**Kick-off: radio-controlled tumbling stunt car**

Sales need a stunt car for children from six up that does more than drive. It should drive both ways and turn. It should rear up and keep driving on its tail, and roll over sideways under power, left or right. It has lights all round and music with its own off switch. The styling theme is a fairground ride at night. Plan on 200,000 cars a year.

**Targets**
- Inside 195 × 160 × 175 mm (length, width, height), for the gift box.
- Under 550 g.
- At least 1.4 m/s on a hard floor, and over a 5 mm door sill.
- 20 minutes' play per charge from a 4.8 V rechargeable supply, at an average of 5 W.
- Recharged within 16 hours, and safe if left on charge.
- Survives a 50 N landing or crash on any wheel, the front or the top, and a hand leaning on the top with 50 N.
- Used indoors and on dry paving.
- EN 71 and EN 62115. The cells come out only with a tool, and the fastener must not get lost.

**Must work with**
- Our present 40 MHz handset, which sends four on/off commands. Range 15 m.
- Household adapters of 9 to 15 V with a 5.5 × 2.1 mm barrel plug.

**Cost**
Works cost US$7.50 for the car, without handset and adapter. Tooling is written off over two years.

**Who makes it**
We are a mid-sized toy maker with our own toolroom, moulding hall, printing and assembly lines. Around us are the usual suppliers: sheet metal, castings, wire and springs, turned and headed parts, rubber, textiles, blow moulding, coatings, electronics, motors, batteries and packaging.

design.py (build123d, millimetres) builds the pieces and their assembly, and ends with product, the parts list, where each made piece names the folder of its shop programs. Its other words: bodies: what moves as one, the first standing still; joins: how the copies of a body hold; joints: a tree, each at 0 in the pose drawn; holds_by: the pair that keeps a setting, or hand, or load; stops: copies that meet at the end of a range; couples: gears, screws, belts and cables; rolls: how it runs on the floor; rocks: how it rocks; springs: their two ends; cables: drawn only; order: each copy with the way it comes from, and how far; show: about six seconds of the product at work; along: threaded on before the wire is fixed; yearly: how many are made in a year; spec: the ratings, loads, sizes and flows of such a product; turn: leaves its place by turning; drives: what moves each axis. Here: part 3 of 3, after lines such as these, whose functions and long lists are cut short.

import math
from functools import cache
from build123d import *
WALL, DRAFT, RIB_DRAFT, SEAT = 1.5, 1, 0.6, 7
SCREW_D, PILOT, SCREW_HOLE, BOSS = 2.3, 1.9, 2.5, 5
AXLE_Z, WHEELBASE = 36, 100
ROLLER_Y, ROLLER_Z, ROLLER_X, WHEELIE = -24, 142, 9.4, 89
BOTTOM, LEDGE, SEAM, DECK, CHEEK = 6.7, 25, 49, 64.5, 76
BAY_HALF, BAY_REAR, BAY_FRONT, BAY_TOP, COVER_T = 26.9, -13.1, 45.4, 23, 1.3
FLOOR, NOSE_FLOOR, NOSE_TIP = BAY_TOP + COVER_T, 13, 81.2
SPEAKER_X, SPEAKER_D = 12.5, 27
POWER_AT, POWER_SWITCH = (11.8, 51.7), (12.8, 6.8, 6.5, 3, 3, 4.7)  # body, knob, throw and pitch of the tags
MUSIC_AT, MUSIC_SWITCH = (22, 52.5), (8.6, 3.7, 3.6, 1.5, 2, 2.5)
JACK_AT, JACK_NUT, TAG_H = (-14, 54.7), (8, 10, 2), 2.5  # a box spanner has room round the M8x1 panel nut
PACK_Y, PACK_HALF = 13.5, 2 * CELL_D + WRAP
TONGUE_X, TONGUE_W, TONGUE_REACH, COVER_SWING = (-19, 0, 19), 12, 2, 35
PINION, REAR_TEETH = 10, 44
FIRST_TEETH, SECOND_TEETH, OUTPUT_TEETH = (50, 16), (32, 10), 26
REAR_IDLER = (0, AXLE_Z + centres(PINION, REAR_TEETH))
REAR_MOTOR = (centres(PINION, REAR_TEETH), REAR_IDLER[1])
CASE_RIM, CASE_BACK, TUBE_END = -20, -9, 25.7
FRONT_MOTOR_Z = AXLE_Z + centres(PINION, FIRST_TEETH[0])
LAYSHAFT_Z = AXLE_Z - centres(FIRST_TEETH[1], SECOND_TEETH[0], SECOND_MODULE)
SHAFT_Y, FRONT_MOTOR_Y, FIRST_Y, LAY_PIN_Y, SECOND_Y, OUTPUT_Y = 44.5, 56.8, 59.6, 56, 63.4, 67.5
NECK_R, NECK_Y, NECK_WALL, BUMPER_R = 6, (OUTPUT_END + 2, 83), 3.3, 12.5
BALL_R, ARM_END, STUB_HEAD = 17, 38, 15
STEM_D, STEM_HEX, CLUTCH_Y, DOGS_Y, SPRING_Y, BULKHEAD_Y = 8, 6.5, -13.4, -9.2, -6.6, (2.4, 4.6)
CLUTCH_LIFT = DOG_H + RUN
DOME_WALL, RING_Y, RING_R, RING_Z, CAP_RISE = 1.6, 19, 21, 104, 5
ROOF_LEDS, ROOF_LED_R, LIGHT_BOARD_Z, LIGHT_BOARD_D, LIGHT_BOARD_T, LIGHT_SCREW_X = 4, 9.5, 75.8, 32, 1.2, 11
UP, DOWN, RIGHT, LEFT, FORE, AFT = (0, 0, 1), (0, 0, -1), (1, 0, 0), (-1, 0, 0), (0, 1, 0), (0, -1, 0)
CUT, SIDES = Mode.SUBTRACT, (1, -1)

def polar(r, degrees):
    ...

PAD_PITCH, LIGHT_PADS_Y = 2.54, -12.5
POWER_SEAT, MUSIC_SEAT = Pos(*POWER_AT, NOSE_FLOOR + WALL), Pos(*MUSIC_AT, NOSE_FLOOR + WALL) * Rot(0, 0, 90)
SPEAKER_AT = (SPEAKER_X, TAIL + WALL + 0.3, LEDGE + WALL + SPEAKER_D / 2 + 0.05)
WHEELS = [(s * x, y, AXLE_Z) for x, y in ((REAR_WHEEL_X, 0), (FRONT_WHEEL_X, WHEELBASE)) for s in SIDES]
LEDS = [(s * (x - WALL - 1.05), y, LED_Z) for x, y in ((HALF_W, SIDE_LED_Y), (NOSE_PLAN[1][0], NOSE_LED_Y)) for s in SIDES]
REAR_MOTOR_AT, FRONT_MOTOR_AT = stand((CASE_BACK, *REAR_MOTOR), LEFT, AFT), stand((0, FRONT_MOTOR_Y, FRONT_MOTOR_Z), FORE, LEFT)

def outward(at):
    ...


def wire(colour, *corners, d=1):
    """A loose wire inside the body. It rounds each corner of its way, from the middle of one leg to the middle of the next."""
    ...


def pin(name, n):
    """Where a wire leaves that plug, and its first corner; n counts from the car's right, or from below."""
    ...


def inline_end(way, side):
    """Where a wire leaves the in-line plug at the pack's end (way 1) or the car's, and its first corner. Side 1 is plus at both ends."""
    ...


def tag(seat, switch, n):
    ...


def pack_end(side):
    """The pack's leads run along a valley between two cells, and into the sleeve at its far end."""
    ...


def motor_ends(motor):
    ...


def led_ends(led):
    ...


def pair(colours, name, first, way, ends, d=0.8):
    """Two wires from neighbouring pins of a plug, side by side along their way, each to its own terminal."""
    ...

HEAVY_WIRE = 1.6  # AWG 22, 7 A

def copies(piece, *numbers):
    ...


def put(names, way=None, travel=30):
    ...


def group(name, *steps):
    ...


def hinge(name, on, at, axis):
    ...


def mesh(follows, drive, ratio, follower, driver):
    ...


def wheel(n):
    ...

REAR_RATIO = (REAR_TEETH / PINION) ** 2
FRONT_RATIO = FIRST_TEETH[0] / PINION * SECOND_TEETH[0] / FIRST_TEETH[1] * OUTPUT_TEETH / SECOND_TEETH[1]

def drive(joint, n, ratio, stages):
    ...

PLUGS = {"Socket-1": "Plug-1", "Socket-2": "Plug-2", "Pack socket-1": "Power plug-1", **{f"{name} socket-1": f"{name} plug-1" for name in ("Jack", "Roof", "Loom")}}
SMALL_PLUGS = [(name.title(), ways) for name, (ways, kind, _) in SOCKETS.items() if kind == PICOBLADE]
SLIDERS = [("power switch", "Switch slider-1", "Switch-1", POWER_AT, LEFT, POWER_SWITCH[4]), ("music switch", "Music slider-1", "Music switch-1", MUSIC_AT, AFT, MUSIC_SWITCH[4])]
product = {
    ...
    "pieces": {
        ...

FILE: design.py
        "Screw": {"bought": f"TAPPING {SCREW_D}x8"},
        "Long screw": {"bought": f"TAPPING {SCREW_D}x10"},
    },
    "bodies": {
        "body": ["Lower chassis-1"],
        "rear axle": ["Rear axle-1", "Axle gear-1", *wheel(1), *wheel(2)],
        "rear idler": ["Rear idler-1"],
        "rear rotor": ["Motor shaft-1", "Pinion-1"],
        "beam": ["Beam top-1", "Beam bottom-1", *copies("Arm cap", 1, 2), "Output gear-1", "Clutch hub-1", "Clutch spring-1", *copies("Short screw", 1, 2, 3)],
        "clutch plate": ["Clutch plate-1"],
        "second gear": ["Second gear-1"],
        "first gear": ["First gear-1"],
        "front rotor": ["Motor shaft-2", "Pinion-2"],
        "right front wheel": ["Stub axle-1", *wheel(3)],
        "left front wheel": ["Stub axle-2", *wheel(4)],
        "rollers": ["Roller pin-1", *copies("Roller", 1, 2)],
        "power switch": ["Switch slider-1"],
        "music switch": ["Music slider-1"],
    },
    "joins": [
        *[[f"Tyre-{n}", f"Hub-{n}", "press"] for n in (1, 2, 3, 4)],  # the beads are stretched over the rims into their grooves
        *[[f"{piece}-{n}", axle, "press"] for piece in ("Sleeve", "Hub") for n, axle in enumerate(["Rear axle-1", "Rear axle-1", "Stub axle-1", "Stub axle-2"], 1)],
        ["Axle gear-1", "Rear axle-1", "press"],
        ["Clutch hub-1", "Output gear-1", "press"],
        ["Gear pin-1", "Rear gearbox-1", "press"],
        ["Axle bush-1", "Rear gearbox-1", "press"],
        ["Axle bush-2", "Rear gearbox cover-1", "press"],
        ["Cover nut-1", "Lower chassis-1", "press"],
        *[[cap, half, "glue"] for cap in copies("Arm cap", 1, 2) for half in ("Beam top-1", "Beam bottom-1")],
        *[[f"Pinion-{n}", f"Motor shaft-{n}", "press"] for n in (1, 2)],
        *[[f"Roller-{n}", "Roller pin-1", "press"] for n in (1, 2)],
        ["Tower rear-1", "Tower front-1", "glue"],
        *[[name, "Reflector-1", "glue"] for name in ("Prism disc-1", "Facet mirror-1", "Trim-1")],
        ["Speaker-1", "Lower chassis-1", "glue"],
        *[[name, "Lower chassis-1", "glue"] for name in [*copies("Wheel light", 1, 2, 3, 4), "Switch-1", "Music switch-1"]],
        *[[name, "Receiver board-1", "solder"] for name in PLUGS],
        *[[plug, name, "press"] for name, plug in {**PLUGS, "Pack receptacle-1": "Pack plug-1"}.items()],
    ],
    "joints": [
        hinge("rear axle", "body", (0, 0, AXLE_Z), LEFT),
        hinge("rear idler", "body", (CASE_RIM + 5, *REAR_IDLER), LEFT),
        hinge("rear rotor", "body", (CASE_BACK, *REAR_MOTOR), LEFT),
        hinge("beam", "body", (0, NECK_Y[1], AXLE_Z), FORE),
        {"name": "clutch plate", "type": "slide", "on": "beam", "moves": "clutch plate", "at": [0, WHEELBASE + SPRING_Y, AXLE_Z], "axis": list(FORE), "range": [0, CLUTCH_LIFT]},
        hinge("second gear", "body", (0, SECOND_Y, LAYSHAFT_Z), FORE),
        hinge("first gear", "body", (0, FIRST_Y, AXLE_Z), FORE),
        hinge("front rotor", "body", (0, FRONT_MOTOR_Y, FRONT_MOTOR_Z), FORE),
        hinge("right front wheel", "beam", (ARM_END, WHEELBASE, AXLE_Z), LEFT),
        hinge("left front wheel", "beam", (-ARM_END, WHEELBASE, AXLE_Z), LEFT),
        hinge("rollers", "body", (0, ROLLER_Y, ROLLER_Z), LEFT),
        *[{"name": name, "type": "slide", "on": "body", "moves": name, "at": [*at, NOSE_FLOOR], "axis": list(way), "range": [0, throw], "holds_by": [slider, case]} for name, slider, case, at, way, throw in SLIDERS],
    ],
    "stops": [
        *[{"joint": name, "at": at, "between": [slider, case]} for name, slider, case, _, _, throw in SLIDERS for at in (0, throw)],
        *[{"joint": "clutch plate", "at": at, "between": ["Clutch plate-1", stop]} for at, stop in ((0, "Clutch hub-1"), (CLUTCH_LIFT, "Beam top-1"))],
    ],
    "springs": [{"copy": "Clutch spring-1", "from": ["clutch plate", [0, WHEELBASE + SPRING_Y, AXLE_Z]], "to": ["beam", [0, WHEELBASE + BULKHEAD_Y[0], AXLE_Z]]}],
    "couples": [
        mesh("rear idler", "rear axle", REAR_TEETH / PINION, "Rear idler-1", "Axle gear-1"),
        mesh("rear rotor", "rear idler", REAR_TEETH / PINION, "Pinion-1", "Rear idler-1"),
        mesh("second gear", "beam", OUTPUT_TEETH / SECOND_TEETH[1], "Second gear-1", "Output gear-1"),
        mesh("first gear", "second gear", SECOND_TEETH[0] / FIRST_TEETH[1], "First gear-1", "Second gear-1"),
        mesh("front rotor", "first gear", FIRST_TEETH[0] / PINION, "Pinion-2", "First gear-1"),
    ],
    "drives": [drive("rear axle", 1, REAR_RATIO, 2), drive("beam", 2, FRONT_RATIO, 3)],
    "rolls": {"along": list(FORE), "wheels": [["rear axle", "Tyre-1"], ["rear axle", "Tyre-2"], ["right front wheel", "Tyre-3"], ["left front wheel", "Tyre-4"]], "driven_by": "rear axle"},
    "rocks": {"axis": list(RIGHT), "centre": [0, 0, AXLE_Z], "range": [0, WHEELIE]},
    # One rail: 4.8 V from the pack, by its 10 A in-line plug, the 6 A power switch, the 10 A power plug, a resettable 3 A fuse and a polarity guard, in AWG 22.
    # It carries 1.8 A with everything running, and under 6 A while both motors start or stall (4.2 A, with the pack's 0.3 ohm).
    # Rear and front motor: one H-bridge each on the receiver, 0.8 A running and 3 A at stall until the motor's PTC trips, by their plugs. Without a signal both bridges are off.
    # The power switch joins the pack either to the car or to the charger, never to both.
    # Loom plug: speaker (melody chip), music switch, and four wheel lights of 10 mA each. Roof plug: roof light, 40 mA, and the aerial, which is laid in the tower before that is closed.
    # Every lead is soldered to its part on the bench and plugged in from above, over the drives; the roof plug's loop lets the top stand beside the car meanwhile.
    # A knot above the pocket's slit takes the pull on the pack's lead, and hot melt relieves each soldered end
    "cables": [
        wire("red", *inline_end(1, 1), (26, 30.5, 21.5), (15.5, 32.5, 24), (-7, 28, 23.5), pack_end(1), d=HEAVY_WIRE),
        wire("black", *inline_end(1, -1), (25.5, 30, 22.5), (10.5, 30.5, 22), (-10, 26.5, 22.5), pack_end(-1), d=HEAVY_WIRE),
        # From the in-line plug back along its pocket and up through the slit: slack enough to pull the plug well out of the bay
        wire("black", *inline_end(-1, -1), (-25.5, 32, 32.5), (-14, 31.5, 33.5), (11.5, 30, 26), (24, 29.5, 28), (24, 30, 40.5), (23.5, 22.5, 52.5), (23, 12, 55.5), *pin("power", 2)[::-1], d=HEAVY_WIRE),
        wire("red", *inline_end(-1, 1), (-25.5, 32, 31), (-13.5, 31.5, 31.5), (11, 31, 24.5), (24, 31.5, 27), (24, 31.5, 41.5), (23, 44.5, 43.5), (13.5, 51.5, 33),
             tag(POWER_SEAT, POWER_SWITCH, 0), d=HEAVY_WIRE),
        wire("orange", *pin("power", 1), (26, 18, 50), (27, 28, 45), (25.5, 41, 36.5), (18, 50, 30), tag(POWER_SEAT, POWER_SWITCH, 1), d=HEAVY_WIRE),
        wire("yellow", *pin("power", 3), (23, 14, 59), (23, 28, 55), (22, 44, 46), (16.5, 52, 38), (9.5, 53, 31), tag(POWER_SEAT, POWER_SWITCH, -1), d=HEAVY_WIRE),
        *pair(("red", "black"), "rear motor", 1, [(17, -1.5, 64.5), (15.5, 3, 71), (16, 10.5, 69)], motor_ends(REAR_MOTOR_AT), 1.3),
        *pair(("white", "yellow"), "front motor", 1, [(4.5, 1.5, 61), (3.5, 8, 66), (1, 23.5, 70)], motor_ends(FRONT_MOTOR_AT), 1.3),
        *pair(("red", "black"), "jack", 1, [(-2, -9, 62), (-2, 5, 62), (-5.5, 16, 65), (-12.5, 27.5, 63), (-18.5, 42, 52), (-15.5, 52.5, 36)],
              [(JACK_AT[0] + s * 1.5, JACK_AT[1], NOSE_FLOOR + 13) for s in SIDES]),
        *pair(("red", "black"), "roof", 2, [(-8, -9, 62), (-8.5, 1, 65.5), (-18.5, 22.5, 69.5), (-11.5, 33.5, 71), (-1.5, 27.5, 72.5), (0, 12, 73)],
              [(s * PAD_PITCH / 2, RING_Y + 1 + LIGHT_PADS_Y, LIGHT_BOARD_Z) for s in SIDES]),
        wire("white", *pin("roof", 1), (-6.5, -9, 62), (-5.5, -0.5, 61.5), (-12.5, 21, 66), (-2.5, 24, 69), (0, 13.5, 69), (-3.5, 0.5, 62.5), (-5, -7, 59), (-6.5, -13.5, 61),
             (-7, -16.5, 67.5), (-7, -23.5, 80), (-5, -25.5, 100), (-4, -25.5, 124), (-3, -25.5, 138)),
        *pair(("blue", "blue"), "loom", 1, [(-12, -24, 62), (-2, -28.5, 61), (14, -23.5, 53), (20.5, -23.5, 44)],
              [(SPEAKER_X + 10 + s * PAD_PITCH / 2, SPEAKER_AT[1] + 2.3, SPEAKER_AT[2]) for s in SIDES]),
        *pair(("red", "black"), "loom", 3, [(-4, -1, 61.5), (-5.5, -5.5, 49.5), (4, -10.5, 46), (16.5, -14, 46)], led_ends(LEDS[0])),
        *pair(("yellow", "yellow"), "loom", 5, [(-18, -9, 62), (-19, 1.5, 64.5), (-16.5, 22, 67.5), (-8.5, 36, 67), (7, 41.5, 64.5), (16, 47.5, 58), (24.5, 57, 26)],
              [tag(MUSIC_SEAT, MUSIC_SWITCH, n) for n in (1, 0)]),
        *pair(("orange", "brown"), "loom", 7, [(-20.5, -9, 62), (-20.5, 3.5, 64.5), (-19.5, 24, 66.5), (-9.5, 40.5, 68.5), (5, 47.5, 68), (11.5, 60, 62), (10.5, 70, 51.5)], led_ends(LEDS[2])),
        *pair(("orange", "brown"), "loom", 9, [(-23.5, -9, 62), (-22.5, 1.5, 58.5), (-25.5, 24, 56), (-19, 50, 56), (-9, 67, 55.5)], led_ends(LEDS[3])),
        *pair(("red", "black"), "loom", 11, [(-27, -9, 62), (-25, -7, 54.5), (-24.5, -11.5, 48.5)], led_ends(LEDS[1])),
    ],
    "order": [
        *[group(f"motor {n}", put([f"Motor-{n}", f"Motor shaft-{n}"]), put(f"Pinion-{n}", way, 12)) for n, way in ((1, LEFT), (2, FORE))],
        group("axle", put("Rear axle-1"), put("Axle gear-1", RIGHT, 88)),
        group("rear drive", put("Rear gearbox-1"), put("@motor 1", RIGHT, 45), put("Gear pin-1", LEFT, 20), put("Rear idler-1", LEFT, 20), put("@axle", LEFT, 100),
              put("Rear gearbox cover-1", LEFT, 50), put(copies("Screw", 1, 2, 3), LEFT, 12),
              put("Axle bush-1", RIGHT, 45), put("Axle bush-2", LEFT, 45), put("Sleeve-1", RIGHT, 26), put("Sleeve-2", LEFT, 26)),
        group("clutch", put("Long shaft-1"), put("Output gear-1", FORE, 40), put("Clutch hub-1", FORE, 22), put("Clutch plate-1", FORE, 18), put("Clutch spring-1", FORE, 15)),
        group("front beam", put("Beam top-1"), put("@clutch", DOWN, 20), put(copies("Stub axle", 1, 2), DOWN, 15), put("Beam bottom-1", DOWN, 20), put(copies("Short screw", 1, 2, 3), DOWN, 22),
              put("Arm cap-1", RIGHT, 35), put("Arm cap-2", LEFT, 35), put("Sleeve-3", RIGHT, 26), put("Sleeve-4", LEFT, 26), put("First gear-1", AFT, 30)),
        group("layshaft", put("Lay pin-1"), put("Second gear-1", FORE, 15)),
        # The right half lies open side up, and each axis is laid into its own seats; the beam's gears come last, and roll the other two into mesh
        group("front drive", put("Front gearbox-1"), put("@motor 2", LEFT, 30), put("@layshaft", LEFT, 30), put("@front beam", LEFT, 80), put("Front gearbox lid-1", LEFT, 30), put(copies("Screw", 4, 5, 6, 7), LEFT, 25)),
        group("receiver", put("Receiver board-1"), put(list(PLUGS), FORE, 12)),
        group("roller set", put("Roller pin-1"), put("Roller-1", LEFT, 50), put("Roller-2", LEFT, 20)),
        group("tower", put("Tower front-1"), put("@roller set", AFT, 25), put("Tower rear-1", AFT, 25)),
        group("deck", put("Upper chassis-1"), put("@tower", UP, 20), put("Screw-14", DOWN, 25)),
        group("roof light", put("Reflector-1"), put("Light board-1", DOWN, 20), put(copies("Short screw", 4, 5), DOWN, 15), put("Trim-1", UP, 20), put("Prism disc-1", UP, 10), put("Facet mirror-1", UP, 10)),
        group("top", put("Shell-1"), put("Dome-1", DOWN, 65), put("@roof light", DOWN, 65), {"put": ["@deck"], "path": [[0, 0, -12], [0, -80, 0]]}, put(copies("Long screw", 1, 2), DOWN, 50)),
        *[group(f"wheel {n}", put(f"Hub-{n}"), put(f"Tyre-{n}", outward(at), 35)) for n, at in enumerate(WHEELS, 1)],
        group("in-line plug", put("Pack receptacle-1"), put("Pack plug-1", RIGHT, 12)),
        put("Lower chassis-1"),
        put("Cover nut-1", UP, 40),
        put("Charging jack-1", DOWN, 25),
        put("Jack nut-1", UP, 40),
        *[put([case, slider], UP, 45) for _, slider, case, *_ in SLIDERS],
        put("Speaker-1", (0, *polar(1, 90 + DRAFT)), 30),
        put("@rear drive", UP, 30),
        put(copies("Screw", 8, 9), UP, 40),
        put("@front drive", UP, 45),
        put(copies("Screw", 10, 11), UP, 35),
        put(copies("Wheel light", 1, 2, 3, 4), UP, 25),
        put("@receiver", UP, 45),
        *[{"put": [plug], "path": [[0, reach, 0], [0, 0, 45]]} for plug, reach in (("Plug-1", 5.2), ("Plug-2", 5.2), ("Power plug-1", 8))],
        *[put(f"{name} plug-1", UP, 20) for name, _ in SMALL_PLUGS],
        put("@top", UP, 40),
        put(copies("Screw", 12, 13), UP, 20),
        put(copies("Long screw", 3, 4), DOWN, 50),
        put("@in-line plug", DOWN, 35),
        {"put": ["Battery pack-1"], "path": [[0, BAY_REAR + 0.1 - PACK_Y + PACK_HALF, 0], [0, 0, -25]]},
        {"put": ["Battery cover-1"], "turn": {"at": [0, BAY_REAR, BOTTOM + COVER_T - 0.1], "axis": list(LEFT), "angle": COVER_SWING}, "path": [[0, *polar(15, -COVER_SWING)]]},
        put("Cover screw-1", DOWN, 15),
        *[put(f"@wheel {n}", outward(at), 28) for n, at in enumerate(WHEELS, 1)],
    ],
    "show": [
        {"light": True, "seconds": 0.5},
        {"move": {"rear axle": 360}, "seconds": 1.3},
        {"move": {"rock": WHEELIE}, "seconds": 0.8},
        {"move": {"beam": 360, "rollers": 360}, "seconds": 2},
        {"move": {"rock": 0}, "seconds": 0.7},
        {"move": {"rear axle": 0}, "seconds": 1.2},
    ],
    "spec": {
        "size": [142, 173, 155], "grams": 420, "volts": 4.8, "watts": 5, "run_hours": 0.33,  # the mass is an estimate
        "loads": [  # a hard landing on the rollers and on a front wheel, a crash on the ball and on a front wheel, and a hand that leans on the dome
            {"on": "Roller pin-1", "newtons": 50, "way": list(FORE), "at": [0, ROLLER_Y, ROLLER_Z]},
            {"on": "Beam top-1", "newtons": 50, "way": list(AFT), "at": [0, WHEELBASE + BALL_R, AXLE_Z]},
            *[{"on": "Stub axle-1", "newtons": 50, "way": list(way), "at": list(WHEELS[2])} for way in (UP, AFT)],
            {"on": "Dome-1", "newtons": 50, "way": list(DOWN), "at": [0, RING_Y, RING_Z + CAP_RISE]},
        ],
    },
}
